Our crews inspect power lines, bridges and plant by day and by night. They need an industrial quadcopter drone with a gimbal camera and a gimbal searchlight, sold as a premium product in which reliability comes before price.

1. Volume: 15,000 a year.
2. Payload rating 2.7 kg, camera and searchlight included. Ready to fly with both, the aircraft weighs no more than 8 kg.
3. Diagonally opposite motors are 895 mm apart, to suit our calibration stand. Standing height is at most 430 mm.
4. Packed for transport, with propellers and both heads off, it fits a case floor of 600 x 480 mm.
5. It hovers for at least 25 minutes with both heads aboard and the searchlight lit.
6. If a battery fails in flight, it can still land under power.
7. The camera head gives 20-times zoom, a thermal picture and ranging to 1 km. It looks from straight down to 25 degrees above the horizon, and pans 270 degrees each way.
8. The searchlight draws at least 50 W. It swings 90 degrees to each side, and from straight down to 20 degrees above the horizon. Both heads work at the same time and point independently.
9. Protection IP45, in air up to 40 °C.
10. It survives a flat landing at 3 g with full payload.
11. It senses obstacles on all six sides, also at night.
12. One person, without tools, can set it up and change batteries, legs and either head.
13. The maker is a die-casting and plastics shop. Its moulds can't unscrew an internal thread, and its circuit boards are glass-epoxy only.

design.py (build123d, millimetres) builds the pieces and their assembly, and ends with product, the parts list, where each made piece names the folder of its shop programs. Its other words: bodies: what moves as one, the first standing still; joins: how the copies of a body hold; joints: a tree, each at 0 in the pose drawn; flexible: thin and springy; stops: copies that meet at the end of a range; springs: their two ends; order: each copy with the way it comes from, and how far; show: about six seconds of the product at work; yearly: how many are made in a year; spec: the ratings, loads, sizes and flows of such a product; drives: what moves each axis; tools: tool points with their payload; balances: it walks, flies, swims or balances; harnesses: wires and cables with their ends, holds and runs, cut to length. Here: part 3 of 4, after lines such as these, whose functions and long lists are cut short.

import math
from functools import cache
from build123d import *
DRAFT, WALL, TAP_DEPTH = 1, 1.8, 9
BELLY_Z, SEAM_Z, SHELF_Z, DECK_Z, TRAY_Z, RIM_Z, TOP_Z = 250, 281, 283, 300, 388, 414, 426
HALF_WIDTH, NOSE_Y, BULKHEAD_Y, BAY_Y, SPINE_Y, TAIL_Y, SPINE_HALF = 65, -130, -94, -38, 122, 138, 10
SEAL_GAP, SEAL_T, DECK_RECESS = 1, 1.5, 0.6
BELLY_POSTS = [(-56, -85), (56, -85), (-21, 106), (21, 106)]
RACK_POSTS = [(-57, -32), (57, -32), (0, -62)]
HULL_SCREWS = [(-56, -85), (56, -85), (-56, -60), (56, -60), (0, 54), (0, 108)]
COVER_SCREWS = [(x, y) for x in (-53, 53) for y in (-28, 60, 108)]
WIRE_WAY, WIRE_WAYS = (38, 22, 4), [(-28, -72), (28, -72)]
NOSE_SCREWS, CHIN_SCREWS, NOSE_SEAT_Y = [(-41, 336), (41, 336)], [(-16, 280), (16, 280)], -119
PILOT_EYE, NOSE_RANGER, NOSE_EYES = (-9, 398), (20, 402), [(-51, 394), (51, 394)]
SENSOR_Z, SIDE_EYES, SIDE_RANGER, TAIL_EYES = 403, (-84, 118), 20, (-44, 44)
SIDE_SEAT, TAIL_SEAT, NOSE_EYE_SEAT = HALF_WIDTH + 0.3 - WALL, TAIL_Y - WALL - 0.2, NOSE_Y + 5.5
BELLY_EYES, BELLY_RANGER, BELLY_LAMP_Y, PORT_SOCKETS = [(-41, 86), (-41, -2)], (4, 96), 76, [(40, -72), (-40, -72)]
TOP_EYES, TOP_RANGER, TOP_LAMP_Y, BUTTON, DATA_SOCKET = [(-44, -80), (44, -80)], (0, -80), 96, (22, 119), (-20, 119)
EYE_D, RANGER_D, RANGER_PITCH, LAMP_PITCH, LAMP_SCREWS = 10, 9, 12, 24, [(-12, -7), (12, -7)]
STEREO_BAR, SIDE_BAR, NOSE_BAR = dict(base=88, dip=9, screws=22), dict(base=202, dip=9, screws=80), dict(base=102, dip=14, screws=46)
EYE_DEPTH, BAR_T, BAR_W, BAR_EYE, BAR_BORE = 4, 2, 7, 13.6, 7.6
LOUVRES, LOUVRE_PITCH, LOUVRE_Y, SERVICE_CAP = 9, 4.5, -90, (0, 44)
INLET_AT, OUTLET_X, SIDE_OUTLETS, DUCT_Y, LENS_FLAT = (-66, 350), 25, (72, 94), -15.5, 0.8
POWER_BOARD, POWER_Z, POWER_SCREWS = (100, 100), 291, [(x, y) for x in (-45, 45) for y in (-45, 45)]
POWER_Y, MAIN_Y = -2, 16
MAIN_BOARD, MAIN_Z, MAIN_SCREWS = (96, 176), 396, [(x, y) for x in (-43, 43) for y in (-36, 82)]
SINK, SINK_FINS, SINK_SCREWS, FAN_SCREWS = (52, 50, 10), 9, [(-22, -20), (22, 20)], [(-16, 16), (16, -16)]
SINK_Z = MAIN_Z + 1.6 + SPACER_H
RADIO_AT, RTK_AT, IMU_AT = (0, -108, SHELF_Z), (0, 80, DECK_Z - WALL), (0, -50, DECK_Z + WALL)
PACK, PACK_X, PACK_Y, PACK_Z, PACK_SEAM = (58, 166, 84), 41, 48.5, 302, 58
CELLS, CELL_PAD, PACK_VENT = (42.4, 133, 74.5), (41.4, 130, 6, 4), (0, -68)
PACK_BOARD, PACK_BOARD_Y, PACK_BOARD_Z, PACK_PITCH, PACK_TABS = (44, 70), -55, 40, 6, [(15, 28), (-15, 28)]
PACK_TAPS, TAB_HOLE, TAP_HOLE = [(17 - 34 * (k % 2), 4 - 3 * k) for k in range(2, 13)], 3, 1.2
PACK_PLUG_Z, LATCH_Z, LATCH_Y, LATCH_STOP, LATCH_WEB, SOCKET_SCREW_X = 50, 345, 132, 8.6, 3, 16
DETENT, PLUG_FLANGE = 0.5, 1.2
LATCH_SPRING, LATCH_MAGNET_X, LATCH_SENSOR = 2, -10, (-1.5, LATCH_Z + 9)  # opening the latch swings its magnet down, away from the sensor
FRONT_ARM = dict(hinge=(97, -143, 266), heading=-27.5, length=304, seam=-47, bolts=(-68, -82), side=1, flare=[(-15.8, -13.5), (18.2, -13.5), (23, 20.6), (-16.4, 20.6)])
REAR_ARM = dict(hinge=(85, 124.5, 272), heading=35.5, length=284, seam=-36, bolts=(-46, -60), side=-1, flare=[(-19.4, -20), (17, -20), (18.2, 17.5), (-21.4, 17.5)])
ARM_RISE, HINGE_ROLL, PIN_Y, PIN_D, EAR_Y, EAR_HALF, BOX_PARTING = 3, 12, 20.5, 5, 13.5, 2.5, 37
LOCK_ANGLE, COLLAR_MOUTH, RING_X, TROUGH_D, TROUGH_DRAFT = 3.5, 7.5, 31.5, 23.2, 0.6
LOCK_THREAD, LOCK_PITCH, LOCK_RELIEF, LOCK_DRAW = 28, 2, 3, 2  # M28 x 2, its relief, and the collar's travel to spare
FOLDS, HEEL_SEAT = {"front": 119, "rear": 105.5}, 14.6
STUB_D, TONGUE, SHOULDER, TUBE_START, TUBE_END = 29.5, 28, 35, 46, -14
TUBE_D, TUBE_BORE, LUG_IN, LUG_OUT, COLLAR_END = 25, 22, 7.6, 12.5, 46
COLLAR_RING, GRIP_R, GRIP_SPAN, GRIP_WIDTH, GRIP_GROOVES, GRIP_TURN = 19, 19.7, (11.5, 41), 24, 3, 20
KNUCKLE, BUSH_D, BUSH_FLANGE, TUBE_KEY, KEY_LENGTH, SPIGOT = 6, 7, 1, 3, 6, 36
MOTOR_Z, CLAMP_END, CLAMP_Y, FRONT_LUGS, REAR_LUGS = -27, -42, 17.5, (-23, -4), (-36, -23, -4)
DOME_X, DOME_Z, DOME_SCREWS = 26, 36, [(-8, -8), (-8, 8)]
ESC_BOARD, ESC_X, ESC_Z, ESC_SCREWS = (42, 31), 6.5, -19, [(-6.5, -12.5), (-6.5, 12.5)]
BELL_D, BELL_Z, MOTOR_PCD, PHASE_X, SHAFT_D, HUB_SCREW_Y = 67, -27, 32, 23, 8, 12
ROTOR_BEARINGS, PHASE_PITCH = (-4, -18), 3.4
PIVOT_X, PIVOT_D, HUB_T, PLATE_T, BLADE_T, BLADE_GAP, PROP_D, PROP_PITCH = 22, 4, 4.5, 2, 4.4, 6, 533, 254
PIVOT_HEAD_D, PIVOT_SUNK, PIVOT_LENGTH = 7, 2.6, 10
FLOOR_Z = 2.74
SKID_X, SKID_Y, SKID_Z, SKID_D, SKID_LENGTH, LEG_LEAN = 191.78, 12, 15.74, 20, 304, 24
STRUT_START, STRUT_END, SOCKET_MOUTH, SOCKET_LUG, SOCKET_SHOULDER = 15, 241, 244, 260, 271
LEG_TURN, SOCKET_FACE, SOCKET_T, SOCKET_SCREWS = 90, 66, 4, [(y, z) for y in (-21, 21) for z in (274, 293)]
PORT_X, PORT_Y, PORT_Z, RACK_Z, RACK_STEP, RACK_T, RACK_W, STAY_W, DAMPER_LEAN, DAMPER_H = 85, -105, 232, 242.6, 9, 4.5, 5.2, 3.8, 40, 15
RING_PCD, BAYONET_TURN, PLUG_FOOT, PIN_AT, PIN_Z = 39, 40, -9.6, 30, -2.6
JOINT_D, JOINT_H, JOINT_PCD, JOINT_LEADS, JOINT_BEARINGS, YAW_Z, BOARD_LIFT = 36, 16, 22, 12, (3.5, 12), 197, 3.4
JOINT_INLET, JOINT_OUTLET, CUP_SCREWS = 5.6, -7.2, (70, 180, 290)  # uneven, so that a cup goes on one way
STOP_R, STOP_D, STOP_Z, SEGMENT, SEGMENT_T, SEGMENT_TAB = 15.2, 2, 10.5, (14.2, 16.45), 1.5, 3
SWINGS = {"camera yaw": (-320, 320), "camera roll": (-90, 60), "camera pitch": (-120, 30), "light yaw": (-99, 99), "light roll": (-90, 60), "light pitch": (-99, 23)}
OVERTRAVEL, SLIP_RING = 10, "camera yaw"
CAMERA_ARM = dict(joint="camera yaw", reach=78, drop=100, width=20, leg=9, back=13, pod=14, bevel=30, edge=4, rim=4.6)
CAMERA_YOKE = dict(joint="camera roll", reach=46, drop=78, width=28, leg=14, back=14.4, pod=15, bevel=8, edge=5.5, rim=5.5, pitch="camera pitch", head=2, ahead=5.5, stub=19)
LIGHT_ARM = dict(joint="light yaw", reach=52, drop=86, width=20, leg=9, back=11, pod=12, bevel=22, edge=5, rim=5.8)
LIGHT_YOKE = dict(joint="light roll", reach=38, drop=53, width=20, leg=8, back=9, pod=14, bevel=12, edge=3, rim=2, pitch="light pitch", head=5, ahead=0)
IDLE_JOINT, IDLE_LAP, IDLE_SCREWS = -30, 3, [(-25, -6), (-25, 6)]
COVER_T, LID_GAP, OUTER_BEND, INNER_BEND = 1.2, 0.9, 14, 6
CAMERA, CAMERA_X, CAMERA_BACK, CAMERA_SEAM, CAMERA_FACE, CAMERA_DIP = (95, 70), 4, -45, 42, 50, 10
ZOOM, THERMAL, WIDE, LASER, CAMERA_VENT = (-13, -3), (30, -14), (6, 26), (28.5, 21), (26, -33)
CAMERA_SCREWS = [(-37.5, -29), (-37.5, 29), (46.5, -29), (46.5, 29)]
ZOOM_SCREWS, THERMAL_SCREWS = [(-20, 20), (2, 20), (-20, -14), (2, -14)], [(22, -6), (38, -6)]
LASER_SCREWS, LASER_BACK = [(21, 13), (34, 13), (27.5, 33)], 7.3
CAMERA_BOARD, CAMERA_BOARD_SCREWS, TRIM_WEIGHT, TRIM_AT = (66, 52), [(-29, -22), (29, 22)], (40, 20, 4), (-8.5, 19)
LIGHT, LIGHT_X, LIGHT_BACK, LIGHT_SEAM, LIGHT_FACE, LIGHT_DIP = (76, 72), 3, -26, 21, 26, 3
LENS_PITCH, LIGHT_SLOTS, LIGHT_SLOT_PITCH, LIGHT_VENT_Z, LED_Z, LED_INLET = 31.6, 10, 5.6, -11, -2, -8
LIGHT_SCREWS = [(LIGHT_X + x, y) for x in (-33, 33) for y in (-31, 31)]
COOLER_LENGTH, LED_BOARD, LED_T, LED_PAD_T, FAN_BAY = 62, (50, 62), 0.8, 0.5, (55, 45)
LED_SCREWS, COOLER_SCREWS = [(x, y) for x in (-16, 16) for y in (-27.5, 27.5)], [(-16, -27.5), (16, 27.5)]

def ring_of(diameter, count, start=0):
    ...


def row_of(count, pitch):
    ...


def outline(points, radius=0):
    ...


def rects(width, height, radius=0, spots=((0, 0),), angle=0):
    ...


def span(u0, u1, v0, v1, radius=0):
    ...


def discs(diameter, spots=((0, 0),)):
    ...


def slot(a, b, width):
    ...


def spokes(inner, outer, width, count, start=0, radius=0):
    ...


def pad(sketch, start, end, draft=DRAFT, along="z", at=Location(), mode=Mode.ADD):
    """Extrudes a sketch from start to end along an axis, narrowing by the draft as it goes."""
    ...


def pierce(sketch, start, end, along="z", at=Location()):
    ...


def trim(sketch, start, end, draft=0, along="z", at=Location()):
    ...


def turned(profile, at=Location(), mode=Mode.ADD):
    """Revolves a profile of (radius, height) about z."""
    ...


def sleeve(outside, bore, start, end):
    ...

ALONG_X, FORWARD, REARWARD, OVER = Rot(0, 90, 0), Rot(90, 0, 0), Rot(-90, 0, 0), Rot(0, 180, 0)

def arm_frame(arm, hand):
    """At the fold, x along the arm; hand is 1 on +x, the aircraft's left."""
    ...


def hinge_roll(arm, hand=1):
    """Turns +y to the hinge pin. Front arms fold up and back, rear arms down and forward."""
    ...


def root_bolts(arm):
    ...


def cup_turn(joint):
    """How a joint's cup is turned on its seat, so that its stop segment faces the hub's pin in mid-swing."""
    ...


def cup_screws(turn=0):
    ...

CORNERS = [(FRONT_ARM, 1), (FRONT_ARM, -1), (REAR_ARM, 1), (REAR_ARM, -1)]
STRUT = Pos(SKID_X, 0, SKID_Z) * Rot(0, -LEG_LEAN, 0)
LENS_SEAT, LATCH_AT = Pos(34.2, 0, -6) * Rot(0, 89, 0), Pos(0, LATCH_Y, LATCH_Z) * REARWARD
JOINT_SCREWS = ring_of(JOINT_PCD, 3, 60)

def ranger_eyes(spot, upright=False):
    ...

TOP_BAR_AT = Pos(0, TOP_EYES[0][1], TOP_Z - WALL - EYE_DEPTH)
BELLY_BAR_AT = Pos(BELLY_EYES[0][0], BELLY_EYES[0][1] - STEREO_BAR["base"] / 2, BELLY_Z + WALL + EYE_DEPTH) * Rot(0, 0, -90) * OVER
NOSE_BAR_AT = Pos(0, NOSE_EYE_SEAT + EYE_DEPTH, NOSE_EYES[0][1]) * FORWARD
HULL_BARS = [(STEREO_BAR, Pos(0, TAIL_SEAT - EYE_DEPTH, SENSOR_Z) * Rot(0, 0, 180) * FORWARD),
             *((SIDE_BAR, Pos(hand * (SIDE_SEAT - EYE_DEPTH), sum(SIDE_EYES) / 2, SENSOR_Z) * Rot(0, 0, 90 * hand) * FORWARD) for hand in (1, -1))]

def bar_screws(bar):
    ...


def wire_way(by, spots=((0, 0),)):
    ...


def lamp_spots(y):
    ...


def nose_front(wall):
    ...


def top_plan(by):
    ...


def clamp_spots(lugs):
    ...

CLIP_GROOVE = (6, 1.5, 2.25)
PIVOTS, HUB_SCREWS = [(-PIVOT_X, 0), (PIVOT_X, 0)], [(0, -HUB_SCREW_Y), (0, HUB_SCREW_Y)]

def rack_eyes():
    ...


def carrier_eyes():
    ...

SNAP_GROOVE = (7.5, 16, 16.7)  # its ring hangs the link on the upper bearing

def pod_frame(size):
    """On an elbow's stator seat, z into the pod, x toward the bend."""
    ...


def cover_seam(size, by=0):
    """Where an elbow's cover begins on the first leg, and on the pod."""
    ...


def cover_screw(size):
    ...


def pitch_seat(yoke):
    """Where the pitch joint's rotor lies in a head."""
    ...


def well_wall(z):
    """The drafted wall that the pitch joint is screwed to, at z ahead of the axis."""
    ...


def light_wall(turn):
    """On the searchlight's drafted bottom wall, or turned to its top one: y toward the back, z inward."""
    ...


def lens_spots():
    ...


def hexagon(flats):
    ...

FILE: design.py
def make_grommet(diameter):
    with BuildPart() as grommet:
        turned([(3, 0), (diameter / 2, 0), (diameter / 2, -5), (diameter / 2 - 0.8, -6), (3, -6)])
    return grommet.part


def make_top_seal():
    with BuildPart() as seal:
        pad(top_plan(0), RIM_Z, RIM_Z + SEAL_T, 0)
        pierce(top_plan(WALL), RIM_Z, TOP_Z)
        trim(span(-80, 80, BULKHEAD_Y + SEAL_T - SEAL_GAP, 160), RIM_Z, TOP_Z)
    return seal.part


def make_nose_seal():
    rim = BULKHEAD_Y - SEAL_GAP
    with BuildPart() as seal:
        pad(nose_front(0), rim, rim + SEAL_T, 0, "y")
        pierce(nose_front(WALL), rim, rim + SEAL_T, "y")
    return seal.part


def make_deck_seal():
    with BuildPart() as seal:
        pad(wire_way(2), 0, 1.5 * DECK_RECESS, 0)
        pierce(wire_way(0.2), 0, SEAL_T)
    return seal.part


def make_o_ring(bore, cord):
    with BuildPart() as ring:
        Torus((bore + cord) / 2, cord / 2)
    return ring.part


def make_lens_group():
    with BuildPart() as lens:
        turned([(0, -19.5), (5.5, -19.5), (12.2, -3), (15.5, -2.5), (15.5, 0), (14.9, 0), (14.9, 1.4), (11, 2.6), (6, 3.4), (0, 3.7)])
    return lens.part


def make_rtk_antenna():
    with BuildPart() as antenna:
        turned([(0, 0), (22.2, 0), (22.2, 1.2), (14, 1.2), (14, 29), (0, 29)])
    return antenna.part


def make_plug_contacts():
    with BuildPart() as contacts:
        turned([(7.2, -0.6), (8.15, -0.6), (8.15, 6), (0, 6), (0, 4.4), (7.2, 4.4)])
        foot = YAW_Z + JOINT_H + BOARD_LIFT + 8 - PORT_Z
        pad(rects(1.6, 12.4, 0, [(JOINT_INLET, 0)]), foot, 0, 0)  # its pin strip stands on the yaw board
        pierce(rects(2, 9.8, 0, [(JOINT_INLET, 0)]), foot, foot + 2.5)
        trim(discs(16.3), foot, 6)
    return contacts.part


def make_port_contacts():
    with BuildPart() as contacts:
        turned([(0, 0), (9, 0), (9, 7.1), (11.5, 7.1), (11.5, 8.6), (9, 8.6), (9, 10.6), (4.3, 10.6), (4.3, 16.4), (3.7, 17), (0, 17)])
    return contacts.part


def make_slip_ring_core():
    """Its collar stands in the yaw board's window."""
    board = JOINT_H + BOARD_LIFT
    with BuildPart() as core:
        turned([(0, 9), (1.95, 9), (1.95, board - 0.8), (3.45, board - 0.8), (3.45, board + 1), (0, board + 1)])
    return core.part


def make_slip_ring_case():
    with BuildPart() as case:
        turned([(0, 6), (2.95, 6), (2.95, 18.2), (2, 18.2), (2, 8.9), (0, 8.9)])
    return case.part


def make_snap_ring():
    with BuildPart() as ring:
        add(sleeve(9.9, SNAP_GROOVE[0], 0, 0.6))
        pierce(spokes(3, 6, 1.6, 1), 0, 0.6)
    return ring.part


def make_radio():
    with BuildPart() as radio:
        pad(rects(56, 20, 2), 0, 8, 0)
        pad(rects(19.6, 6.6, 1), 0, -3.5, 0)  # its aerial sockets reach through the shelf
    return radio.part


def make_e_clip():
    with BuildPart() as clip:
        add(sleeve(12, 6, 0, 0.7))
        pierce(outline([(0, -2.6), (1.5, -2.6), (7, -4), (7, 4), (1.5, 2.6), (0, 2.6)]), 0, 0.7)
    return clip.part


def make_stator(outside, bore, stack, teeth, overhang):
    r, root = outside / 2, bore / 2 + 0.2 * (outside - bore)
    with BuildPart() as stator:
        pad(discs(2 * root - 1), 0, stack, 0)
        pad(spokes(root - 1, r - 0.5, 0.3 * math.tau * root / teeth, teeth), 0, stack, 0)
        pad(spokes(r - 1.1, r - 0.3, 0.7 * math.tau * r / teeth, teeth), 0, stack, 0)
        pad(spokes(root, r - 1.4, 0.9 * math.tau * root / teeth, teeth), -overhang, stack + overhang, 0)
        pierce(discs(bore + 0.05), 0, stack)
    return stator.part


def make_magnet_ring(outside, iron, bore, height, magnet, poles):
    with BuildPart() as ring:
        add(sleeve(outside, iron, 0, height))
        pad(spokes(bore / 2, iron / 2 + 0.1, 0.8 * math.pi * bore / poles, poles), (height - magnet) / 2, (height + magnet) / 2, 0)
    return ring.part


def lens_barrel(diameter, length):
    r = diameter / 2
    return [(r, 0), (r, length), (0.8 * r, length), (0.6 * r, length - 0.2 * r), (0.35 * r, length - 0.1 * r), (0, length - 0.06 * r)]


def make_camera_module(barrel, length, body, depth, flat=LENS_FLAT):
    with BuildPart() as module:
        turned([(0, -depth), (body / 2, -depth), (body / 2, 0), *lens_barrel(barrel, length)])
        if flat:
            pierce(span(-barrel, barrel, -barrel, flat - barrel / 2), 0, length)
    return module.part


def make_ranger():
    with BuildPart() as ranger:
        pad(slot(*ranger_eyes((0, 0)), 11.4), 0, -4, 0)
        for spot in ranger_eyes((0, 0)):
            turned([(0, 0), *lens_barrel(RANGER_D, 3.2)], Pos(*spot))
    return ranger.part


def make_block(width, length, height, radius=1):
    with BuildPart() as block:
        pad(rects(width, length, radius), 0, height, 0)
    return block.part


def make_disc(diameter, height):
    with BuildPart() as disc:
        pad(discs(diameter), 0, height, 0)
    return disc.part


def make_fan():
    with BuildPart() as fan:
        pad(rects(40, 40, 3), 0, 10, 0)
        pierce(discs(38), 0, 10)
        pad(discs(18), 0, 9, 0)
        pad(spokes(8, 19.5, 2, 4), 0, 1.5, 0)
        pad(spokes(8, 18, 5.5, 7), 4, 5, 0)
        pierce(discs(2.9, [(x, y) for x in (-16, 16) for y in (-16, 16)]), 0, 10)
    return fan.part


def make_cell_stack():
    """Its end tabs and the taps between the cells are shouldered pins, which stand through the pack board."""
    (width, length, height), front = CELLS, PACK_BOARD_Y + 2.5
    with BuildPart() as cells:
        pad(span(-width / 2, width / 2, front, front + length, 3), WALL, WALL + height, 0)
        fillet(cells.edges().group_by(Axis.Z)[0], 1)
        for spots, shoulder, hole in ((PACK_TABS, 5, TAB_HOLE), (PACK_TAPS, 2, TAP_HOLE)):
            spots = [(x, PACK_BOARD_Z + z) for x, z in spots]
            pad(discs(shoulder, spots), front, PACK_BOARD_Y, 0, "y")
            pad(discs(hole - 0.2, spots), PACK_BOARD_Y, PACK_BOARD_Y - 2.6, 0, "y")
    return cells.part


def make_pack_socket():
    with BuildPart() as socket:
        pad(rects(40, 16, 2), 0, -6, 0)
        pad(rects(24, 12, 1), 0, 4 - PLUG_FLANGE, 0)
        pad(rects(1, 7, 0, [(x, 0) for x in row_of(6, 3.4)]), 4 - PLUG_FLANGE, 11, 0)
        pierce(discs(2.5, [(-SOCKET_SCREW_X, 0), (SOCKET_SCREW_X, 0)]), 0, -6)
    return socket.part


def make_pack_plug():
    """The tray's wall stands between its two flanges."""
    with BuildPart() as plug:
        pad(rects(30, 12, 1), 0, PLUG_FLANGE, 0)
        pad(rects(24, 12), 0, -2, 0)
        pad(rects(30, 12, 1), -1.8, -8, 0)
        pierce(rects(1.04, 8.4, 0, [(x, 0) for x in row_of(6, 3.4)]), PLUG_FLANGE, -7)
    return plug.part


def make_data_socket():
    """Sealed USB-C socket; its mouth is the standard's 8.34 x 2.56."""
    with BuildPart() as socket:
        pad(rects(14, 8, 2), 0, WALL, 0)
        pad(rects(18, 11, 2), 0, -6, 0)
        pierce(rects(8.34, 2.56, 1.2), WALL, WALL - 6.4)
    return socket.part


def make_data_plug():
    """Angled USB-C plug; its shell is the standard's 8.25 x 2.4."""
    with BuildPart() as plug:
        pad(rects(8.25, 2.4, 1.15), 0, -6.2, 0)
        pad(rects(18, 12, 4), 0, 6, 8)
    return plug.part


def make_damper():
    with BuildPart() as damper:
        with Locations((0, 0, DAMPER_H / 2)):
            Sphere(6.4)
        pad(discs(9), 0, DAMPER_H, 0)
        pierce(discs(3), 0, 5.5)
        pierce(discs(3), DAMPER_H, DAMPER_H - 5.5)
    return damper.part


def make_release_pin():
    with BuildPart() as pin:
        turned([(0, -7.8), (0.7, -7.8), (0.95, -7.5), (0.95, 1.2), (2.5, 1.2), (2.5, 4), (2, 4.5), (0, 4.5)])
    return pin.part


def make_release_barrel():
    with BuildPart() as barrel:
        pad(hexagon(4), 0, 1.2, 0)
        pad(discs(3), 0, -4, 0)
        pierce(discs(1.95), 1.2, -4)
    return barrel.part


def head_wall(z, inside=0):
    """Height of the camera housing's drafted bottom wall at z."""
    return inside - CAMERA[1] / 2 + (CAMERA_SEAM - z) * math.tan(math.radians(0.8))


def optic_block(centre, barrel, body, back, front, screws):
    with BuildPart() as block:
        pad(span(*body, 2), back, front, 0)
        turned([(0, 0), *lens_barrel(barrel, CAMERA_FACE - 2.7 - front)], Pos(*centre, front))
        for x, z in screws:
            foot = head_wall(z - 2.5, 1.5)
            pad(discs(5, [(x, z)]), body[2], foot, 0, "y")
            pierce(discs(2, [(x, z)]), foot, foot + 5, "y")
    return block.part


def make_zoom_block():
    return optic_block(ZOOM, 42, (-23, 9, -27, 19), -26, 26, ZOOM_SCREWS)


def make_rangefinder():
    """It hangs on three feet from the housing's top wall, clear of the bezel."""
    with BuildPart() as block:
        pad(rects(27, 20, 2, [LASER]), LASER_BACK, LASER_BACK + 40, 0)
        for x, z in LASER_SCREWS:
            foot = -head_wall(z - 2.5, 1.5)
            pad(discs(5, [(x, z)]), LASER[1], foot, 0, "y")
            pierce(discs(2, [(x, z)]), foot, foot - 5, "y")
    return block.part


def make_thermal_core():
    return optic_block(THERMAL, 27, (17, 43, -28, -1), -14, 12, THERMAL_SCREWS)


# ---------------------------------------------------------------- where each copy sits, and in what order

PLACES, BODIES, JOINS, JOINTS, STOPS, SPRINGS, DRIVES, ORDER = {}, {"airframe": []}, [], [], [], [], [], []
UP, DOWN = (0, 0, 1), (0, 0, -1)


def point(frame, x=0, y=0, z=0):
    return [round(v, 3) for v in (Pos(0, 0, -FLOOR_Z) * frame * Pos(x, y, z)).position]


def way(frame, local=UP):
    return [round(v, 5) for v in (frame * Pos(*local)).position - frame.position]


def on(frame, spots, z=0, turn=Location()):
    return [frame * Pos(x, y, z) * turn for x, y in spots]


class Bench:
    """The steps of one sub-assembly. A piece comes from its own +z unless another way is given."""

    def __init__(self, name, body="airframe", steps=None):
        self.name, self.body, self.steps = name, body, [] if steps is None else steps

    def put(self, piece, places, come=UP, travel=25, body=None, turn=0, in_place=None, **joins):
        places, names = places if isinstance(places, list) else [places], []
        for place in places:
            PLACES.setdefault(piece, []).append(place)
            names.append(f"{piece}-{len(PLACES[piece])}")
            JOINS.extend([names[-1], other, how] for how, other in joins.items())
        BODIES.setdefault(body or self.body, []).extend(names)
        self.move(names, places[0], come, travel, turn)
        if in_place:
            self.steps[-1] = {"put": names, "in_place": in_place}
        return names[0]

    def move(self, names, frame, come, travel, turn=0):
        step = {"put": names}
        if self.steps and isinstance(come, list):
            step["path"] = [way(frame, leg) for leg in come]
        elif self.steps:
            step.update({"from": way(frame, come), "travel": travel})
        if turn:
            step["turn"] = {"at": point(frame), "axis": way(frame), "angle": turn}
        self.steps.append(step)

    def take(self, other, frame=Location(), come=UP, travel=40, turn=0):
        self.steps.append({"group": other.name, "steps": other.steps})
        self.move(["@" + other.name], frame, come, travel, turn)

    def unit(self, fixed, moving, place, come, body, travel=25, **seat):
        """The two parts of a bought unit go in together."""
        pair = [self.put(fixed, place, come, travel, **seat), self.put(moving, place, come, travel, body)]
        self.steps.pop()
        self.steps[-1]["put"] = pair
        return pair

    def bearing(self, piece, place, come, inner_body, **seat):
        return self.unit(piece + " outer", piece + " inner", place, come, inner_body, **seat)[1]


def hinge(name, parent, child, frame, axis=UP, **more):
    JOINTS.append({"name": name, "type": "hinge", "on": parent, "moves": child, "at": point(frame), "axis": way(frame, axis), **more})


def corner_name(arm, hand):
    return ("front " if arm is FRONT_ARM else "rear ") + ("left" if hand > 0 else "right")


def tip_frame(arm, hand):
    return arm_frame(arm, hand) * Pos(arm["length"], 0, 0)


def spin(arm, hand):
    """1 where the rotor turns anticlockwise, seen from above."""
    return -hand * arm["side"]


BLADE_HEADINGS = {"front left": -39, "front right": -41, "rear left": -49, "rear right": 46}
REAR_CLEAR = 84  # the rear arm folds first, far enough to let the front one pass
BLADE_FOLD, COLLAR_OFF = 112, 360 * (TONGUE + 3.5 - COLLAR_MOUTH) / LOCK_PITCH


def rotor_turn(arm, hand):
    """How far the blades lie from the arm's line."""
    return (BLADE_HEADINGS[corner_name(arm, hand)] - hand * arm["heading"] + 90) % 180 - 90


def stowed(arm, hand):
    """Both blades side by side, pointing away from the fold."""
    name = corner_name(arm, hand)
    return {name + " rotor": spin(arm, hand) * (90 - rotor_turn(arm, hand)), name + " blade 1": -90, name + " blade 2": 90}


def unlocked(arm, hand):
    name = corner_name(arm, hand)
    return {name + " collar": COLLAR_OFF, **stowed(arm, hand)}


def rotor_frame(arm, hand):
    return tip_frame(arm, hand) * Pos(0, 0, MOTOR_Z) * Rot(0, 0, rotor_turn(arm, hand))


def build_motor(arm, hand):
    name, top, turning = corner_name(arm, hand), tip_frame(arm, hand) * Pos(0, 0, MOTOR_Z), rotor_frame(arm, hand)
    motor, rotor = Bench(name + " motor", name + " arm"), Bench(name + " bell", name + " rotor")
    base = motor.put("Motor base", top)
    upper, lower = (top * Pos(0, 0, z) for z in ROTOR_BEARINGS)
    rings = [motor.bearing("Rotor bearing", lower, DOWN, rotor.body, press=base)]
    stator = motor.put("Rotor stator", top * Pos(0, 0, -17.5), DOWN, glue=base)
    bell = rotor.put("Motor bell", turning)
    shaft = rotor.put("Motor shaft", turning, press=bell)
    magnets = rotor.put("Rotor magnet ring", turning * Pos(0, 0, -19.5), glue=bell)
    motor.take(rotor, top, DOWN)  # a sleeve through the empty upper seat backs the lower bearing's inner ring
    rings.append(motor.bearing("Rotor bearing", upper, UP, rotor.body, press=base))
    JOINS.extend([ring, shaft, "press"] for ring in rings)  # only a push fit, which the preload washer can shift between collar and clip
    motor.put("Preload washer", turning * Pos(0, 0, 1), body=rotor.body)
    motor.put("Shaft clip", turning * Pos(0, 0, CLIP_GROOVE[1]), (-1, 0, 0), body=rotor.body)
    hinge(name + " rotor", motor.body, rotor.body, top, (0, 0, spin(arm, hand)))
    DRIVES.append({"joint": name + " rotor", "by": [stator, magnets], "rated": 0.72, "peak": 1.5, "speed": 27000})
    return motor


def fit_arm(main, arm, hand):
    name, root_at, tip, front = corner_name(arm, hand), arm_frame(arm, hand), tip_frame(arm, hand), arm is FRONT_ARM
    fold, body, lugs = root_at * hinge_roll(arm, hand), name + " arm", FRONT_LUGS if front else REAR_LUGS
    end, side = name.split()
    pin = fold * Pos(0, PIN_Y, 0)
    root = main.put(f"{end.title()} root {side}", root_at, DOWN, 60)
    main.put("Cap screw M3x12", on(root_at, root_bolts(arm), -EAR_HALF, OVER))
    boom = Bench(body, body)
    fitting = boom.put("Hinge fitting", fold)
    for turn in (Location(), OVER):
        boom.put("Hinge bush", pin * turn * Pos(0, 0, KNUCKLE), press=fitting)
    spring = boom.put("Collar O-ring", fold * ALONG_X * Pos(0, 0, RING_X), in_place="opened")
    collar = boom.put("Arm collar", fold * Rot(-hand * GRIP_TURN, 0, 0) * ALONG_X * Rot(0, 0, 90), travel=80, body=name + " collar")
    tube = boom.put(f"{end.title()} arm tube", fold, (1, 0, 0), travel=45, glue=fitting)
    pod = Bench(name + " pod", body)
    mount = pod.put(f"{end.title()} motor mount", tip, glue=tube)
    pod.take(build_motor(arm, hand), tip, DOWN)
    pod.put("Button screw M3x6", on(tip, ring_of(MOTOR_PCD, 4, 45), MOTOR_Z + 2), travel=35)
    pod.put("Gap pad", tip * Pos(15, 0, MOTOR_Z + 2), travel=35, glue=mount)  # takes the transistors' heat into the mount
    pod.put("Motor board", tip * Pos(ESC_X, 0, ESC_Z))
    pod.put("Cap screw M2x5", on(tip * Pos(ESC_X, 0, 0), ESC_SCREWS, ESC_Z + 1.6))
    boom.take(pod, tip, DOWN)
    main.take(boom, fold, (1, 0, 0))
    # Two disc springs take up the knuckle's end play, and brake the folded arm
    main.put("Hinge spring washer", [pin * turn * Pos(0, 0, KNUCKLE + BUSH_FLANGE) for turn in (Location(), OVER)], (0, 1, 0), 12)
    main.put("Hinge pin", pin * (OVER if way(pin)[2] > 0 else Location()) * Pos(0, 0, LUG_OUT), travel=35)
    main.put("Hinge nut", pin * (Location() if way(pin)[2] > 0 else OVER) * Pos(0, 0, LUG_OUT), travel=12)
    main.put("Root grommet", root_at * Pos(arm["bolts"][1] - 5, 0, 0) * Rot(0, -90, 0), travel=10, press=root)
    main.put("Tip grommet", tip * Pos(TUBE_END - 8, 0, 0) * ALONG_X, body=body, press=tube)
    main.put("Tip seal", tip, travel=45, body=body, glue=mount)
    hood = Bench(name + " hood", body)
    cover = hood.put("Fin cover" if front else "Dome cover", tip, clamp=tube)
    hood.put("Red lens" if front else "Green lens", tip * LENS_SEAT, glue=cover)
    if front:
        hood.put("Link antenna", tip * Pos(29, 0, 55) * Rot(0, 89.05, 0), [(0, 0, -1), (110, 0, 0)], glue=cover)
    else:
        seat = tip * Pos(DOME_X, 0, DOME_Z)
        plate = hood.put("Dome base", seat)
        hood.put("Board screw", on(seat, DOME_SCREWS, 2))
        hood.put("RTK antenna", seat * Pos(0, 0, 4.5), glue=plate)
        hood.put("Dome", seat * Pos(0, 0, 2), travel=45, glue=plate)
    main.take(hood, tip)
    main.put("Cap screw M3x16", on(tip, clamp_spots(lugs), 8), body=body, travel=17)
    JOINTS.append({"name": name + " collar", "type": "screw", "on": body, "moves": name + " collar", "at": point(fold), "axis": way(fold, (1, 0, 0)),
                   "pitch": LOCK_PITCH, "range": [0, COLLAR_OFF], "comes_out": True, "holds_by": [spring, collar]})
    hinge(name + " fold", "airframe", body, pin, range=[0, FOLDS[end]], holds_by=[collar, root],
          after={**unlocked(arm, hand), **({**unlocked(REAR_ARM, hand), f"rear {side} fold": REAR_CLEAR} if front else stowed(FRONT_ARM, hand))})
    STOPS.extend({"joint": name + " fold", "at": angle, "between": [fitting, root]} for angle in ((0, FOLDS[end]) if front else (0,)))


def fit_propeller(main, arm, hand):
    name, face = corner_name(arm, hand), rotor_frame(arm, hand) * Pos(0, 0, BELL_Z)
    prop, under = Bench(name + " propeller", name + " rotor"), -HUB_T - BLADE_GAP
    prop.put("Propeller plate", face * Pos(0, 0, under - PLATE_T))
    for k, pivot in enumerate([face * Rot(0, 0, turn) * Pos(PIVOT_X, 0, under) for turn in (0, 180)], 1):
        washer = prop.put("Wave washer", pivot)
        blade = prop.put("Blade CCW" if spin(arm, hand) > 0 else "Blade CW", pivot * Pos(0, 0, 0.8 + BLADE_T / 2), body=f"{name} blade {k}")
        prop.put("Blade washer", pivot * Pos(0, 0, BLADE_GAP - 0.8))
        hinge(f"{name} blade {k}", prop.body, f"{name} blade {k}", pivot, range=[-BLADE_FOLD, BLADE_FOLD], holds_by=[washer, blade])
    prop.put("Propeller hub", face)
    prop.put("Blade pivot", on(face, PIVOTS, -PIVOT_SUNK))
    prop.put("Pivot nut", on(face, PIVOTS, -PIVOT_SUNK - PIVOT_LENGTH, OVER))
    main.take(prop, face, DOWN)
    main.put("Cap screw M3x16", on(face, HUB_SCREWS, under - PLATE_T, OVER), body=prop.body)


def fit_leg(main, hand):
    side = Pos(0, SKID_Y, 0) * Rot(0, 0, 90 - 90 * hand)
    name = ("left" if hand > 0 else "right") + " leg"
    strut, leg = side * STRUT, Bench(name, name)
    top = strut * Pos(0, 0, STRUT_END)
    tee = leg.put("Skid tee", strut)
    skid = leg.put("Skid tube", strut * FORWARD, travel=190, glue=tee)
    for turn in (FORWARD, REARWARD):
        leg.put("Skid cap", strut * turn * Pos(0, 0, SKID_LENGTH / 2), press=skid)
    tube = leg.put("Strut tube", strut, travel=35, glue=tee)
    main.put("Leg plug", top, DOWN, 40, leg.body, glue=tube)  # the socket is the jig that lines the skid up while the bond cures
    spring = main.put("Leg O-ring", top * Pos(0, 0, -0.6), DOWN, 40, leg.body)
    collar = main.put("Leg collar", top * Rot(0, 0, -LEG_TURN / 2), DOWN, 70, name + " collar", LEG_TURN)
    main.take(leg, strut, DOWN, 45)
    JOINTS.append({"name": name, "type": "slide", "on": "airframe", "moves": name, "at": point(top), "axis": way(strut, DOWN), "range": [0, 40],
                   "comes_out": True, "lifted": True, "after": {name + " collar": LEG_TURN}})
    hinge(name + " collar", name, name + " collar", top, range=[0, LEG_TURN], holds_by=[spring, collar])


def fit_pack(main, hand):
    name, at = ("left" if hand > 0 else "right") + " pack", Pos(hand * PACK_X, PACK_Y, PACK_Z)
    pack = Bench(name, name)
    tray = pack.put("Pack tray", at)
    core = Bench(name + " cells", name)
    cells = core.put("Cell stack", at, glue=tray)
    core.put("Pack board", at * Pos(0, PACK_BOARD_Y, PACK_BOARD_Z) * FORWARD, solder=cells)
    pack.take(core, travel=70)
    pack.put("Pack plug", at * Pos(0, -PACK[1] / 2, PACK_PLUG_Z) * FORWARD, (0, 1, 0), 45, glue=tray)
    pack.put("Cell pad", at * Pos(0, PACK_BOARD_Y + 2.5 + CELLS[1] / 2, WALL + CELLS[2]), glue=cells)
    lid = pack.put("Pack lid", at, travel=35, weld=tray)
    pack.put("Pack vent", at * Pos(*PACK_VENT, PACK[2]), glue=lid)
    main.take(pack, come=(0, 1, 0), travel=190)
    JOINTS.append({"name": name, "type": "slide", "on": "airframe", "moves": name, "at": point(at), "axis": [0, 1, 0], "range": [0, 180],
                   "comes_out": True, "after": {"latch.turn": 90}})


def fit_latch(main):
    web = LATCH_AT * Pos(0, 0, LATCH_WEB)
    main.put("Latch insert", LATCH_AT, press="Upper hull-1")  # knurled and melted in, and drawn at its hole's size
    bar = main.put("Battery latch", LATCH_AT, body="latch")
    main.put("Latch magnet", web * Pos(LATCH_MAGNET_X, 0, 0), body="latch", glue=bar)
    washer = main.put("Latch washer", web)
    main.put("Latch pivot", web * Pos(0, 0, LATCH_SPRING))
    JOINTS.append({"name": "latch", "type": "turn-slide", "on": "airframe", "moves": "latch", "at": point(LATCH_AT), "axis": way(LATCH_AT, DOWN),
                   "range": {"turn": [0, 90], "slide": [-DETENT, 0]}, "after": {"latch.slide": -DETENT}, "holds_by": [washer, bar]})
    SPRINGS.append({"copy": washer, "from": ["latch", point(web)], "to": ["airframe", point(web, 0, 0, LATCH_SPRING)]})


POWER_AT, MAIN_AT = Pos(0, POWER_Y, POWER_Z) * OVER, Pos(0, MAIN_Y, MAIN_Z)
PACK_SOCKETS = [Pos(hand * PACK_X, BAY_Y - 1.3, PACK_Z + PACK_PLUG_Z) * Rot(-90.6, 0, 0) for hand in (1, -1)]


def fit_stereo_bar(bench, bar, at, come=DOWN):
    """Joins the two cameras that went in last; the bead round their barrels only seals them."""
    plate = bench.put({SIDE_BAR["base"]: "Side stereo bar", NOSE_BAR["base"]: "Nose stereo bar"}.get(bar["base"], "Stereo bar"), at, come, 35)
    JOINS.extend([f"Vision camera-{len(PLACES['Vision camera']) - k}", plate, "glue"] for k in (0, 1))
    if bar is NOSE_BAR:
        bench.put("Board screw", on(at, bar_screws(bar), -BAR_T, OVER))
    else:
        bench.put("Pan screw M2x8", on(at, bar_screws(bar), EYE_DEPTH + WALL))


def fit_panel(bench, cover, z, out, eyes, bar_at, ranger, lamp_y):
    """The sensors and lamps of the belly or the top cover."""
    bench.put("Vision camera", on(Location(), eyes, z, out), DOWN, glue=cover)
    bench.put("Infrared ranger", Pos(*ranger, z) * out, DOWN, glue=cover)
    fit_stereo_bar(bench, STEREO_BAR, bar_at)
    bench.put("Lamp lens", on(Location(), lamp_spots(lamp_y), z, out), DOWN, glue=cover)
    board = Pos(0, lamp_y, z) * out * Pos(0, 0, -6.1)
    bench.put("Lamp board", board, DOWN)
    bench.put("Board screw", on(board, LAMP_SCREWS, 0, OVER))

def fit_body(main):
    main.put("Deck seal", on(Location(), WIRE_WAYS, DECK_Z), glue="Centre frame-1")
    hull = main.put("Upper hull", Location())
    main.put("Button screw M3x8", on(Location(), HULL_SCREWS, DECK_Z + WALL), travel=20)
    for turn in (90, -90):
        main.put("Inlet mesh", Pos(0, *INLET_AT) * Rot(0, 0, turn) * Pos(0, HALF_WIDTH - 2.12, 0) * Rot(89.4, 0, 90), [(0, 0, 6), (90, 0, 0)], glue=hull)
        main.put("Outlet mesh", [Pos(0, y, SENSOR_Z) * Rot(0, 0, turn) * Pos(0, HALF_WIDTH + 0.38 - WALL, 0) * Rot(89.4, 0, 0) for y in SIDE_OUTLETS], [(0, 0, 3), (0, 30, 0)], glue=hull)
    main.put("Outlet mesh", on(Pos(0, TAIL_Y - WALL - 0.12, SENSOR_Z) * Rot(89.4, 0, 0), [(-OUTLET_X, 0), (OUTLET_X, 0)]), [(0, 0, 5), (0, 30, 0)], glue=hull)
    main.put("Latch sensor", Pos(LATCH_SENSOR[0], SPINE_Y - 1.28, LATCH_SENSOR[1]) * Rot(89.4, 0, 0), [(0, 0, 3), (0, 80, 0)], glue=hull)  # the rotors start only with the latch shut
    cushion = main.put("IMU pad", Pos(*IMU_AT), travel=120, glue=hull)
    main.put("Inertial unit", Pos(*IMU_AT) * Pos(0, 0, 3), travel=120, glue=cushion)
    for socket in PACK_SOCKETS:
        main.put("Pack socket", socket, [(0, 0, -16), (0, -80, 0)])
        main.put("Button screw M2.5x6", on(socket, [(-SOCKET_SCREW_X, 0), (SOCKET_SCREW_X, 0)], 1.85))
    for hand, side_bar in zip((1, -1), HULL_BARS[1:]):
        main.put("Vision camera", on(Location(), [(hand * SIDE_SEAT, y) for y in SIDE_EYES], SENSOR_Z, Rot(0, 90 * hand, 0)), [(0, 0, -4), (-30 * hand, 0, 0)], glue=hull)
        main.put("Infrared ranger", Pos(hand * SIDE_SEAT, SIDE_RANGER, SENSOR_Z) * Rot(0, 0, 90 * hand) * FORWARD, [(0, 0, -5), (0, 30, 0)], glue=hull)
        fit_stereo_bar(main, *side_bar, (0, 1, 0))
    tail = Pos(0, TAIL_SEAT, SENSOR_Z) * REARWARD
    main.put("Vision camera", on(tail, [(x, 0) for x in TAIL_EYES]), [(0, 0, -5), (0, -30, 0)], glue=hull)
    main.put("Infrared ranger", tail, [(0, 0, -5), (0, -30, 0)], glue=hull)
    fit_stereo_bar(main, *HULL_BARS[0], (0, 1, 0))
    core, sink = Bench("avionics"), Pos(0, MAIN_Y, SINK_Z)
    board = core.put("Main board", MAIN_AT)
    core.put("Vision processor", MAIN_AT * Pos(0, 0, 1.6), solder=board)
    core.put("Sink spacer", on(MAIN_AT, SINK_SCREWS, 1.6))
    core.put("Heat sink", sink)  # its two screws bed the pedestal on the chip, in thermal paste
    core.put("Button screw M2.5x8", on(MAIN_AT, SINK_SCREWS, 0, OVER))
    core.put("Fan", sink * Pos(0, 0, SINK[2]))
    core.put("Fan duct", Location(), travel=35)
    core.put("Cap screw M2.5x16", on(sink, FAN_SCREWS, SINK[2] + 11.2))
    main.take(core)
    main.put("Board screw", on(MAIN_AT, MAIN_SCREWS, 1.6))
    nose, face = Bench("nose"), Pos(0, NOSE_Y, 0) * FORWARD
    cover = nose.put("Nose cover", Location())
    nose.put("Pilot camera", face * Pos(*PILOT_EYE, 3), DOWN, 50, glue=cover)
    nose.put("Infrared ranger", face * Pos(*NOSE_RANGER, 2) * Rot(0, 0, 90), DOWN, 50, glue=cover)
    nose.put("Vision camera", on(face, NOSE_EYES, NOSE_Y - NOSE_EYE_SEAT), DOWN, 45, glue=cover)
    fit_stereo_bar(nose, NOSE_BAR, NOSE_BAR_AT)
    nose.put("Nose seal", Location(), (0, 1, 0), glue=cover)
    main.take(nose, come=[(0, 0, 2), (0, -40, 0)])  # its foot drops in behind the arm roots
    main.put("Cover screw", on(face, NOSE_SCREWS, NOSE_Y - NOSE_SEAT_Y + 1))
    main.put("Top seal", Location(), glue=hull)
    top = Bench("top")
    cover = top.put("Top cover", Location())
    fit_panel(top, cover, TOP_Z - WALL, Location(), TOP_EYES, TOP_BAR_AT, TOP_RANGER, TOP_LAMP_Y)
    top.put("Power button", Pos(*BUTTON, TOP_Z - WALL), DOWN, glue=cover)
    top.put("Data socket", Pos(*DATA_SOCKET, TOP_Z - WALL), DOWN, glue=cover)
    main.take(top)
    main.put("Cover screw", on(Location(), COVER_SCREWS, RIM_Z + 2.5))
    belly = Bench("belly")
    cover = belly.put("Belly cover", Location())
    fit_panel(belly, cover, BELLY_Z + WALL, OVER, BELLY_EYES, BELLY_BAR_AT, BELLY_RANGER, BELLY_LAMP_Y)
    belly.put("Data socket", on(Location(), PORT_SOCKETS, BELLY_Z + WALL, OVER * Rot(0, 0, 90)), DOWN, glue=cover)
    belly.put("Inlet mesh", Pos(0, LOUVRE_Y, BELLY_Z + WALL), travel=35, glue=cover)
    belly.put("Belly seal", Location(), travel=40, glue=cover)
    main.take(belly, come=DOWN)
    main.put("Button screw M3x8", on(Location(), BELLY_POSTS, BELLY_Z, OVER))


def port_frame(hand):
    return Pos(hand * PORT_X, PORT_Y, PORT_Z)


def fit_rack(main):
    rack = Bench("rack")
    rack.put("Payload rack", Location())
    for eye in rack_eyes():
        rack.put("Damper", eye * Pos(0, 0, -1.5 - DAMPER_H), DOWN)
        rack.put("Button screw M3x8", eye * Pos(0, 0, 1.5), travel=10)
    for hand in (1, -1):
        port, mount = port_frame(hand), Bench(("left" if hand > 0 else "right") + " port")
        carrier = mount.put("Port carrier", port)
        mount.put("Port contacts", port * Pos(0, 0, -1), DOWN, glue=carrier)
        mount.put("Port ring", port, DOWN)
        mount.put("Cap screw M2x8", on(port, ring_of(RING_PCD, 3, 90), 2.4))
        rack.take(mount, come=DOWN)
        for eye in carrier_eyes():
            rack.put("Button screw M3x8", port * eye * Pos(0, 0, -1.5) * OVER, travel=12)
    main.take(rack, come=DOWN, travel=60)
    main.put("Button screw M3x10", on(Location(), RACK_POSTS, BELLY_Z - 2.4, OVER), travel=30)
    main.put("Button screw M3x10", on(Pos(0, NOSE_Y, 0) * FORWARD, CHIN_SCREWS, 3))
    for k, spot in enumerate(PORT_SOCKETS, 2):
        main.put("Data plug", Pos(*spot, BELLY_Z) * OVER * Rot(0, 0, 90), travel=7, press=f"Data socket-{k}")  # the socket's springs hold it


def build_joint(name, stator_at, seat, fixed, moving, dip=0):
    """One gimbal motor: a frameless stator and rotor on two bearings round a hollow shaft, and its stops."""
    motor, rotor, rotor_at = Bench(name + " motor", fixed), Bench(name + " rotor", moving), seat * Rot(0, 0, cup_turn(name))
    hub = motor.put("Joint hub", stator_at)
    rings = [motor.bearing("Joint bearing", stator_at * Pos(0, 0, z), come, moving, press=hub) for z, come in zip(JOINT_BEARINGS, (DOWN, UP))]
    stator = motor.put("Joint stator", stator_at * Pos(0, 0, STOP_Z - 6), DOWN, glue=hub)
    cup = rotor.put("Joint cup", rotor_at)
    shaft = rotor.put("Joint shaft", rotor_at, DOWN, glue=cup)
    JOINS.extend([ring, shaft, "glue"] for ring in rings)  # retaining compound, cured under the washer's preload
    magnets = rotor.put("Joint magnet ring", rotor_at * Pos(0, 0, STOP_Z - 6.5), glue=cup)
    rotor.put("Preload washer", rotor_at * Pos(0, 0, 3))
    ends = [end + dip for end in SWINGS[name]]
    if name != SLIP_RING:
        pin = motor.put("Stop pin", stator_at * Pos(-STOP_R, 0, JOINT_H - 5), press=hub)
        segment = rotor.put(SEGMENTS.get(name, "Stop segment"), rotor_at * Pos(0, 0, STOP_Z), glue=cup)
        STOPS.extend({"joint": name, "at": end, "between": [segment, pin]} for end in (ends[0] - OVERTRAVEL, ends[1] + OVERTRAVEL))
    motor.take(rotor, rotor_at, DOWN, 25)
    motor.put("Snap ring", rotor_at * Pos(0, 0, SNAP_GROOVE[1]), travel=6, body=moving)
    motor.put("Encoder magnet", rotor_at * Pos(0, 0, SNAP_GROOVE[2]), body=moving, glue=shaft)
    if name == SLIP_RING:
        motor.unit("Slip ring core", "Slip ring case", stator_at, UP, moving)
        JOINS.append(["Slip ring case-1", shaft, "glue"])
    hinge(name, fixed, moving, stator_at, range=ends)
    DRIVES.append({"joint": name, "by": [stator, magnets], "rated": 0.035, "peak": 0.06, "speed": 120})  # 0.027 N m a root watt: 1.7 W, and 5 W for seconds
    return motor


def gimbal_frames(hand, arm, yoke, dip):
    """The stator frames of yaw, roll and pitch, then the frames of arm, yoke and head."""
    yaw = Pos(hand * PORT_X, PORT_Y, YAW_Z)
    arm_at = yaw * Rot(0, 0, 90)
    roll = arm_at * pod_frame(arm) * Pos(0, 0, -JOINT_H)
    yoke_at = roll * Rot(0, 0, -90)
    pitch = yoke_at * pod_frame(yoke) * Pos(0, 0, -JOINT_H)
    axis = yaw * Pos(yoke["head"], arm["reach"] - JOINT_H - yoke["drop"], -arm["drop"])
    return yaw, roll, pitch, arm_at, yoke_at, axis * Rot(90 + dip, 0, 0) * Pos(0, 0, -yoke["ahead"])


GIMBALS = {"camera": (1, CAMERA_ARM, CAMERA_YOKE, CAMERA_DIP), "light": (-1, LIGHT_ARM, LIGHT_YOKE, LIGHT_DIP)}
SEGMENTS = {"light yaw": "Short stop segment", "light pitch": "Long stop segment"}
CAMERA_BOARD_AT = Pos(CAMERA_X + 4, 0, CAMERA_BACK + 6.5)


def fill_camera(head, at, housing):
    cap_at = at * Pos(CAMERA_X + CAMERA[0] / 2, 0, CAMERA_YOKE["ahead"]) * ALONG_X
    cap = head.put("Side cap", cap_at, glue=housing)
    head.bearing("Joint bearing", cap_at * Pos(0, 0, -3.5), UP, "camera yoke", glue=cap)  # it floats on the idle arm's pin
    x, z = CAMERA_VENT
    head.put("Camera vent mesh", at * Pos(x, head_wall(z, 1.5), z) * Rot(-89.2, 0, 0), [(0, 0, 8), (0, -90, 0)], glue=housing)
    head.put("Trim weight", at * Pos(*TRIM_AT, CAMERA_BACK + 1.2), travel=90, glue=housing)
    head.put("Camera board", at * CAMERA_BOARD_AT, travel=90)
    head.put("Cap screw M2x5", on(at * CAMERA_BOARD_AT, CAMERA_BOARD_SCREWS, 1.6))
    head.put("Zoom camera", at, travel=80)
    head.put("Thermal camera", at, travel=70)
    head.put("Pan screw M2x5", [at * Pos(x, head_wall(z + 2), z) * FORWARD for x, z in ZOOM_SCREWS + THERMAL_SCREWS])
    head.put("Rangefinder", at, travel=50)
    head.put("Pan screw M2x5", [at * Pos(x, -head_wall(z + 2), z) * REARWARD for x, z in LASER_SCREWS])
    front = Bench("camera front", head.body)
    bezel = front.put("Camera bezel", at)
    front.put("Zoom window", at * Pos(*ZOOM, CAMERA_FACE - 0.5), glue=bezel)
    front.put("Laser window", at * Pos(*LASER, CAMERA_FACE), glue=bezel)
    front.put("Wide camera", at * Pos(*WIDE, CAMERA_FACE - 2.5), DOWN, glue=bezel)
    head.take(front, at, travel=50)
    head.put("Cap screw M2x10", on(at, CAMERA_SCREWS, CAMERA_FACE - 2.4))


def fill_light(head, at, housing):
    centre = at * Pos(LIGHT_X, 0, 0)
    head.put("Side cap", centre * Pos(LIGHT[0] / 2, 0, 0) * ALONG_X, glue=housing)
    for turn in (0, 180):
        head.put("Light vent mesh", at * light_wall(turn) * Pos(0, LIGHT_SEAM - LIGHT_VENT_Z - 1, 1.5), [(0, 0, 6), (0, -50, 0)], glue=housing)
    head.put("Fan mesh", centre * Pos(0, 0, LIGHT_BACK - 8.5), travel=60, glue=housing)
    head.put("Fan", centre * Pos(0, 0, LIGHT_BACK + 1.5) * OVER, DOWN, 60)
    head.put("Light cooler", centre * Pos(0, 0, LED_Z), travel=55)
    head.put("Cap screw M2.5x16", on(centre, FAN_SCREWS, LIGHT_BACK - 10, OVER))
    head.put("Button screw M2.5x6", on(centre, COOLER_SCREWS, LIGHT_BACK, OVER))
    head.put("Thermal pad", centre * Pos(0, 0, LED_Z), travel=30)
    head.put("LED board", centre * Pos(0, 0, LED_Z + LED_PAD_T), travel=30)  # its LEDs, rated for 150 °C, run 84 K above the air at 53 W; a thermistor guards them
    head.put("Button screw M2.5x6", on(centre, LED_SCREWS, LED_Z + LED_PAD_T + LED_T))
    front = Bench("light front", head.body)
    bezel = front.put("Light bezel", at)
    front.put("Lens group", on(at, lens_spots(), LIGHT_FACE - 2.5), DOWN, glue=bezel)
    head.take(front, at, travel=30)
    head.put("Cap screw M2x8", on(at, LIGHT_SCREWS, LIGHT_FACE - 2.4))


def close_pod(bench, link, size, at, stator_at):
    """The driver board, the three screws that hold it and the stator, and the cover."""
    bench.put("Joint board", stator_at * Pos(0, 0, JOINT_H + BOARD_LIFT))
    bench.put("Cap screw M2x8", on(stator_at, JOINT_SCREWS, JOINT_H + BOARD_LIFT + 1))
    bench.put(link + " cover", at, (1, 0, 0))
    bench.put("Pan screw M2x5", at * Pos(cover_seam(size)[1] + COVER_T, *cover_screw(size)) * ALONG_X)


def fit_gimbal(main, name):
    hand, arm_size, yoke_size, dip = GIMBALS[name]
    yaw, roll, pitch, arm_at, yoke_at, head_at = gimbal_frames(*GIMBALS[name])
    title, port = name.title(), port_frame(hand)
    head, yoke, arm = (Bench(f"{name} {link}", f"{name} {link}") for link in ("head", "yoke", "arm"))
    housing, seat = head.put(title + " housing", head_at), head_at * pitch_seat(yoke_size)
    head.take(build_joint(name + " pitch", pitch, seat, yoke.body, head.body, dip), seat)
    head.put("Cap screw M2x5", [seat * Pos(x, y, -well_wall(x - 1.9)) * OVER for x, y in cup_screws(cup_turn(name + " pitch"))])
    (fill_camera if name == "camera" else fill_light)(head, head_at, housing)
    for bench, link, size, at, stator_at, parent, carried, carried_at in (
            (yoke, title + " yoke", yoke_size, yoke_at, roll, arm.body, head, pitch),
            (arm, title + " arm", arm_size, arm_at, yaw, name + " base", yoke, roll)):
        casting = bench.put(link, at)
        bench.take(build_joint(size["joint"], stator_at, at, parent, bench.body), at)
        bench.put("Cap screw M2x5", on(at, cup_screws(cup_turn(size["joint"])), -WALL, OVER))
        bench.put(link + " lid", at, DOWN, 10, glue=casting)  # on adhesive tape that peels off for service
        bench.take(carried, at, [(-2.6, 0, 0), (0, 0, -120)])
        close_pod(bench, link, size, at, carried_at)
        if link == "Camera yoke":
            bench.put("Idle arm", at * Rot(0, 0, 180), (1, 0, 0))
            bench.put("Button screw M2.5x6", on(at, IDLE_SCREWS))
    top = Bench(name + " gimbal", name + " base")
    top.put("Yaw housing", yaw * Pos(0, 0, JOINT_H))
    top.take(arm, come=DOWN)
    board = top.put("Joint board", yaw * Pos(0, 0, JOINT_H + BOARD_LIFT), **({"glue": "Slip ring core-1"} if name + " yaw" == SLIP_RING else {}))
    top.put("Plug contacts", port * Pos(0, 0, -7), solder=board)
    plug = top.put("Port plug", port)
    top.put("Cap screw M2x16", on(port, JOINT_SCREWS, -7))
    top.put("Port O-ring", port * Pos(0, 0, -7.43), travel=12)  # squeezed 17%, it seals the contacts and holds the lugs down
    main.take(top, port, DOWN, 20, BAYONET_TURN)
    knob = port * Rot(0, 0, PIN_AT) * Pos(0, -21.45, PIN_Z) * FORWARD
    barrel, pin = main.unit("Release barrel", "Release pin", knob, UP, name + " release", 10)
    JOINTS.append({"name": name + " release", "type": "slide", "on": "airframe", "moves": name + " release", "at": point(knob), "axis": way(knob), "range": [0, 2],
                   "holds_by": [barrel, pin]})
    # At the end of this turn the gimbal comes out downward
    hinge(name + " port", "airframe", top.body, port, range=[0, BAYONET_TURN], after={name + " release": 2}, holds_by=[pin, plug])


def lay_out():
    main = Bench("aircraft", steps=ORDER)
    frame = main.put("Centre frame", Location())
    for hand in (1, -1):
        side = Pos(0, SKID_Y, 0) * Rot(0, 0, 90 - 90 * hand)
        main.put("Leg socket", side, (1, 0, 0))
        main.put("Cap screw M3x10", [side * Pos(SOCKET_FACE + SOCKET_T, y, z) * ALONG_X for y, z in SOCKET_SCREWS])
    main.put("Power board", POWER_AT, travel=50)
    main.put("Button screw M2.5x6", on(POWER_AT, POWER_SCREWS, 1.6))
    main.put("Link radio", Pos(*RADIO_AT), glue=frame)
    main.put("RTK receiver", Pos(*RTK_AT) * OVER, travel=55, glue=frame)
    for arm, hand in CORNERS:
        fit_arm(main, arm, hand)
    fit_body(main)
    fit_rack(main)
    for name in GIMBALS:
        fit_gimbal(main, name)
    for hand in (1, -1):
        fit_leg(main, hand)
        fit_pack(main, hand)
    fit_latch(main)
    for arm, hand in CORNERS:
        fit_propeller(main, arm, hand)


lay_out()


# ---------------------------------------------------------------- wiring

# Pin orders of the sockets
GIMBAL_NETS, BUS_NETS, LAMP_NETS, BUTTON_NETS, LATCH_NETS = "+17V GND CANH CANL VIDEO_P VIDEO_N", "+5V CANH CANL GND", "+5V GND LAMP", "BUTTON KEY", "+3V3 GND LATCH"
TRUNK_NETS = "+17V +17V GND GND CANH CANL PAY_CANH PAY_CANL RANGER6_SDA RANGER6_SCL LAMP2 ARMED PAY_ON"
RADIO_NETS, IMU_NETS, USB_NETS, FAN_NETS = "+5VA GND RADIO_P RADIO_N", "+5V GND IMU_TX IMU_RX GND", "VBUS GND USB_P USB_N GND", "+5V FAN_LOW"  # a fifth pin keeps a lead out of its neighbours' sockets
PICTURE_NETS = " ".join(f"{pair}_{pole}" for pair in ("EYE11", "EYE12", "VIDEO1", "VIDEO2") for pole in "PN")
PHASES, PACK_NETS, CAMERA_UNITS = "U V W", "PACK SDA SCL KEY RETURN", ("Zoom camera", "Thermal camera", "Rangefinder", "Wide camera")


def pair_nets(name, rail="+3V3"):
    return f"{rail} GND {name}_P {name}_N"


def port_nets(k):
    return f"PORT{k} GND PAY_CANH PAY_CANL VIDEO{k}_P VIDEO{k}_N"


def ranger_nets(k):
    return f"+3V3 GND RANGER{k}_SDA RANGER{k}_SCL"


def unit_nets(unit):
    return pair_nets(unit.split()[0].upper(), "+3V3" if unit == "Wide camera" else "+5V")


# Rails
#   VBAT, 46.2 V, 18 A in hover and 75 A for seconds: each pack through its two 15 A fuses, its blade socket, an XT60 lead and an ideal diode to the
#     power board. In flight the diodes are bridged, so braking rotors charge the cells. A 15 A fuse and an XT30 lead feed each motor board, 5 A in
#     hover and 18 A for seconds; each drives its lamp and its rotor's three phases, 9 A and 20 A for seconds.
#   PORT1 and PORT2, 17 V 4 A each, switched: by a belly socket, a port lead and the bayonet's contacts to the yaw, roll and pitch joint boards in
#     turn, each with its motor (0.5 A) and angle sensor, and on to the camera board or the LED board (53 W), each with its gyro.
#   +17V, 1.5 A, by the trunk to the main board. That makes +5V, 2.5 A (processor, inertial unit, fan, top lamp), +5VA, 1 A (radio), and +3V3,
#     1.5 A (cameras, rangers). The power board makes its own +5V and +3V3 for the RTK receiver and the belly's lamp and sensors.
# One CAN bus commands the rotors and another the gimbals; the inertial unit has its own line. Nothing has a brake: a command stops the rotors.
# The power button lifts the packs' KEY line, and their own switches turn the whole aircraft on or off.
HARNESSES = []
COLOURS = {"GND": "black", "RETURN": "black", "CANH": "yellow", "CANL": "green", "SDA": "blue", "SCL": "violet", "_P": "white", "_N": "grey", "_TX": "white", "_RX": "grey",
           **dict.fromkeys(("LAMP", "BUTTON", "LATCH", "ARMED"), "orange"), "KEY": "brown", "PAY_ON": "brown"}

# Free lengths
ARM_CUTS = {"front": (110, 105, 32, 410, 39, 35, 90), "rear": (80, 80, 60, 368, 39, 35, 104)}
EYE_CUTS, RANGER_CUTS, UNIT_CUTS = (27, 34, 27, 34, 38, 38, 95, 95, 85, 85, 95, 90), (24, 24, 29, 105, 85, 100), (62, 66, 90, 120)
GIMBAL_CUTS = {"camera arm": 145, "camera yoke": 114, "camera head": 79, "light arm": 134, "light yoke": 86, "light head": 50}


def place_of(copy):
    piece, number = copy.rsplit("-", 1)
    return PLACES[piece][int(number) - 1]


def socket(board, ref, below=False):
    return {"board": board, "ref": ref, **({"out": way(place_of(board), DOWN)} if below else {})}


def terminal(copy, at, out=DOWN, row=(1, 0, 0), by="lead", **more):
    frame = place_of(copy)
    return {"on": copy, "by": by, "at": point(frame, *at), "out": way(frame, out), "row": way(frame, row), **more}


def wires(nets, start, end, gauge, amps, fine=30):
    """Supply wires have the gauge and carry the amps; signal wires are fine."""
    made = []
    for pin, net in enumerate(nets.split(), 1):
        colour = next((colour for key, colour in COLOURS.items() if key in net), "red")
        supply = colour in ("red", "black")
        made.append([net, f"{start}.{pin}", f"{end}.{pin}", f"AWG{gauge if supply else fine} silicone {colour}", amps if supply else 0.02])
    return made


def lead(name, after, start, end, nets, amps, via, gauge=30, cover=None, **holds):
    """via: the free length, or lengths, points and holds in turn."""
    run = ["a", *(via if isinstance(via, list) else [via]), "b"]
    HARNESSES.append({"name": name, "after": after, "ends": {"a": start, "b": end}, "holds": holds,
                      "runs": [{"via": run, "cover": cover} if cover else run], "wires": wires(nets, "a", "b", gauge, amps)})


def wire_arm(k, arm, hand):
    name, at, tip, driver, front = corner_name(arm, hand), arm_frame(arm, hand), tip_frame(arm, hand), f"Motor board-{k}", arm is FRONT_ARM
    lead(name + " phases", driver, terminal(f"Rotor stator-{k}", (PHASE_X, 0, 12), UP, (0, 1, 0), pitch=2), socket(driver, "J3", True), PHASES, 9, 14.5, 18)
    if front:
        radio = terminal("Link radio-1", (6 * hand, 0, -3.5), by="U.FL", exit=[0, 1, 0], keyed="length")
        aerial = terminal(f"Link antenna-{k}", (26, 0, -0.2), (1, 0, 0), (0, 1, 0))
    else:
        radio = terminal("RTK receiver-1", (-6 * hand, -16, 7), UP, by="U.FL", exit=[0, -1, 0], keyed="length")
        aerial = terminal(f"RTK antenna-{k - 2}", (2, 0, 0), row=(0, 1, 0), by="U.FL", exit=way(tip, (-1, 0, 0)))
    cuts, along = ARM_CUTS[name.split()[0]], way(at, (1, 0, 0))
    mast = [] if front else [point(tip, 12, 0, 5), point(tip, DOME_X - 8, 0, DOME_Z)]
    HARNESSES.append({
        "name": name + " arm", "after": f"Hinge nut-{k}",
        "ends": {"feed": socket("Power board-1", f"J{10 + k}"), "bus": socket("Power board-1", f"J{20 + k}"), "radio": radio,
                 "drive": socket(driver, "J1"), "command": socket(driver, "J2"), "aerial": aerial},
        "holds": {place.lower(): {"by": f"{place} grommet-{k}", "at": point(place_of(f"{place} grommet-{k}"), 0, 0, -3), "along": along} for place in ("Root", "Tip")},
        "runs": [["feed", cuts[0], "root"], ["bus", cuts[1], "root"], ["radio", cuts[2], "root"], {"via": ["root", cuts[3], "tip"], "cover": "braid"},
                 ["tip", cuts[4], "drive"], ["tip", cuts[5], "command"], ["tip", cuts[6], *mast, "aerial"]],
        "wires": wires(f"GND ARM{k}>VBAT", "feed", "drive", 16, 9) + wires("CANH CANL", "bus", "command", 28, 0, 28),
        "cables": [{"kind": "coax", "d": 1.13, "from": "radio", "to": "aerial"}]})


def wire_side(k, hand):
    """A pack, its socket's leads, and a gimbal port's."""
    side, blades = "left" if hand > 0 else "right", f"Pack socket-{k}"
    lead(side + " pack tails", f"Pack plug-{k}", socket(f"Pack board-{k}", "J2"), terminal(f"Pack plug-{k}", (0, 0, -8), by="solder", pitch=PACK_PITCH), PACK_NETS, 21, 17, 12)
    lead(side + " pack feed", blades, terminal(blades, (-5 * hand, 0, -6), pitch=5), socket("Power board-1", f"J{k}"), f"GND PACK{k}", 21, [95, point(Location(), 32 * hand, -78, DECK_Z)], 12)
    lead(side + " pack data", blades, terminal(blades, (7 * hand, 0, -6)), socket("Main board-1", f"J{4 + k}"), f"SDA{k} SCL{k} KEY", 0, 85)
    lead(side + " port feed", "@avionics", terminal(f"Data socket-{k + 1}", (9, 0, -3.2), (1, 0, 0), (0, 1, 0)), socket("Power board-1", f"J{4 + k}"), port_nets(k), 4, 80, 22, "twisted")
    plug = {**terminal(f"Data plug-{k}", (-8.6, 0, 3), (-1, 0, 0), (0, 1, 0), "USB-C"), "on": f"Data socket-{k + 1}", "drawn": f"Data plug-{k}"}
    HARNESSES.append({"name": side + " port lead", "after": f"Data plug-{k}", "ends": {"a": plug, "b": terminal(f"Port contacts-{k}", (-4.3 * hand, 0, 14), (-hand, 0, 0), (0, 1, 0), "mould")},
                      "runs": [["a", 56, "b"]], "cables": [{"kind": "black USB cable", "d": 3.4, "from": "a", "to": "b", "amps": 4}]})
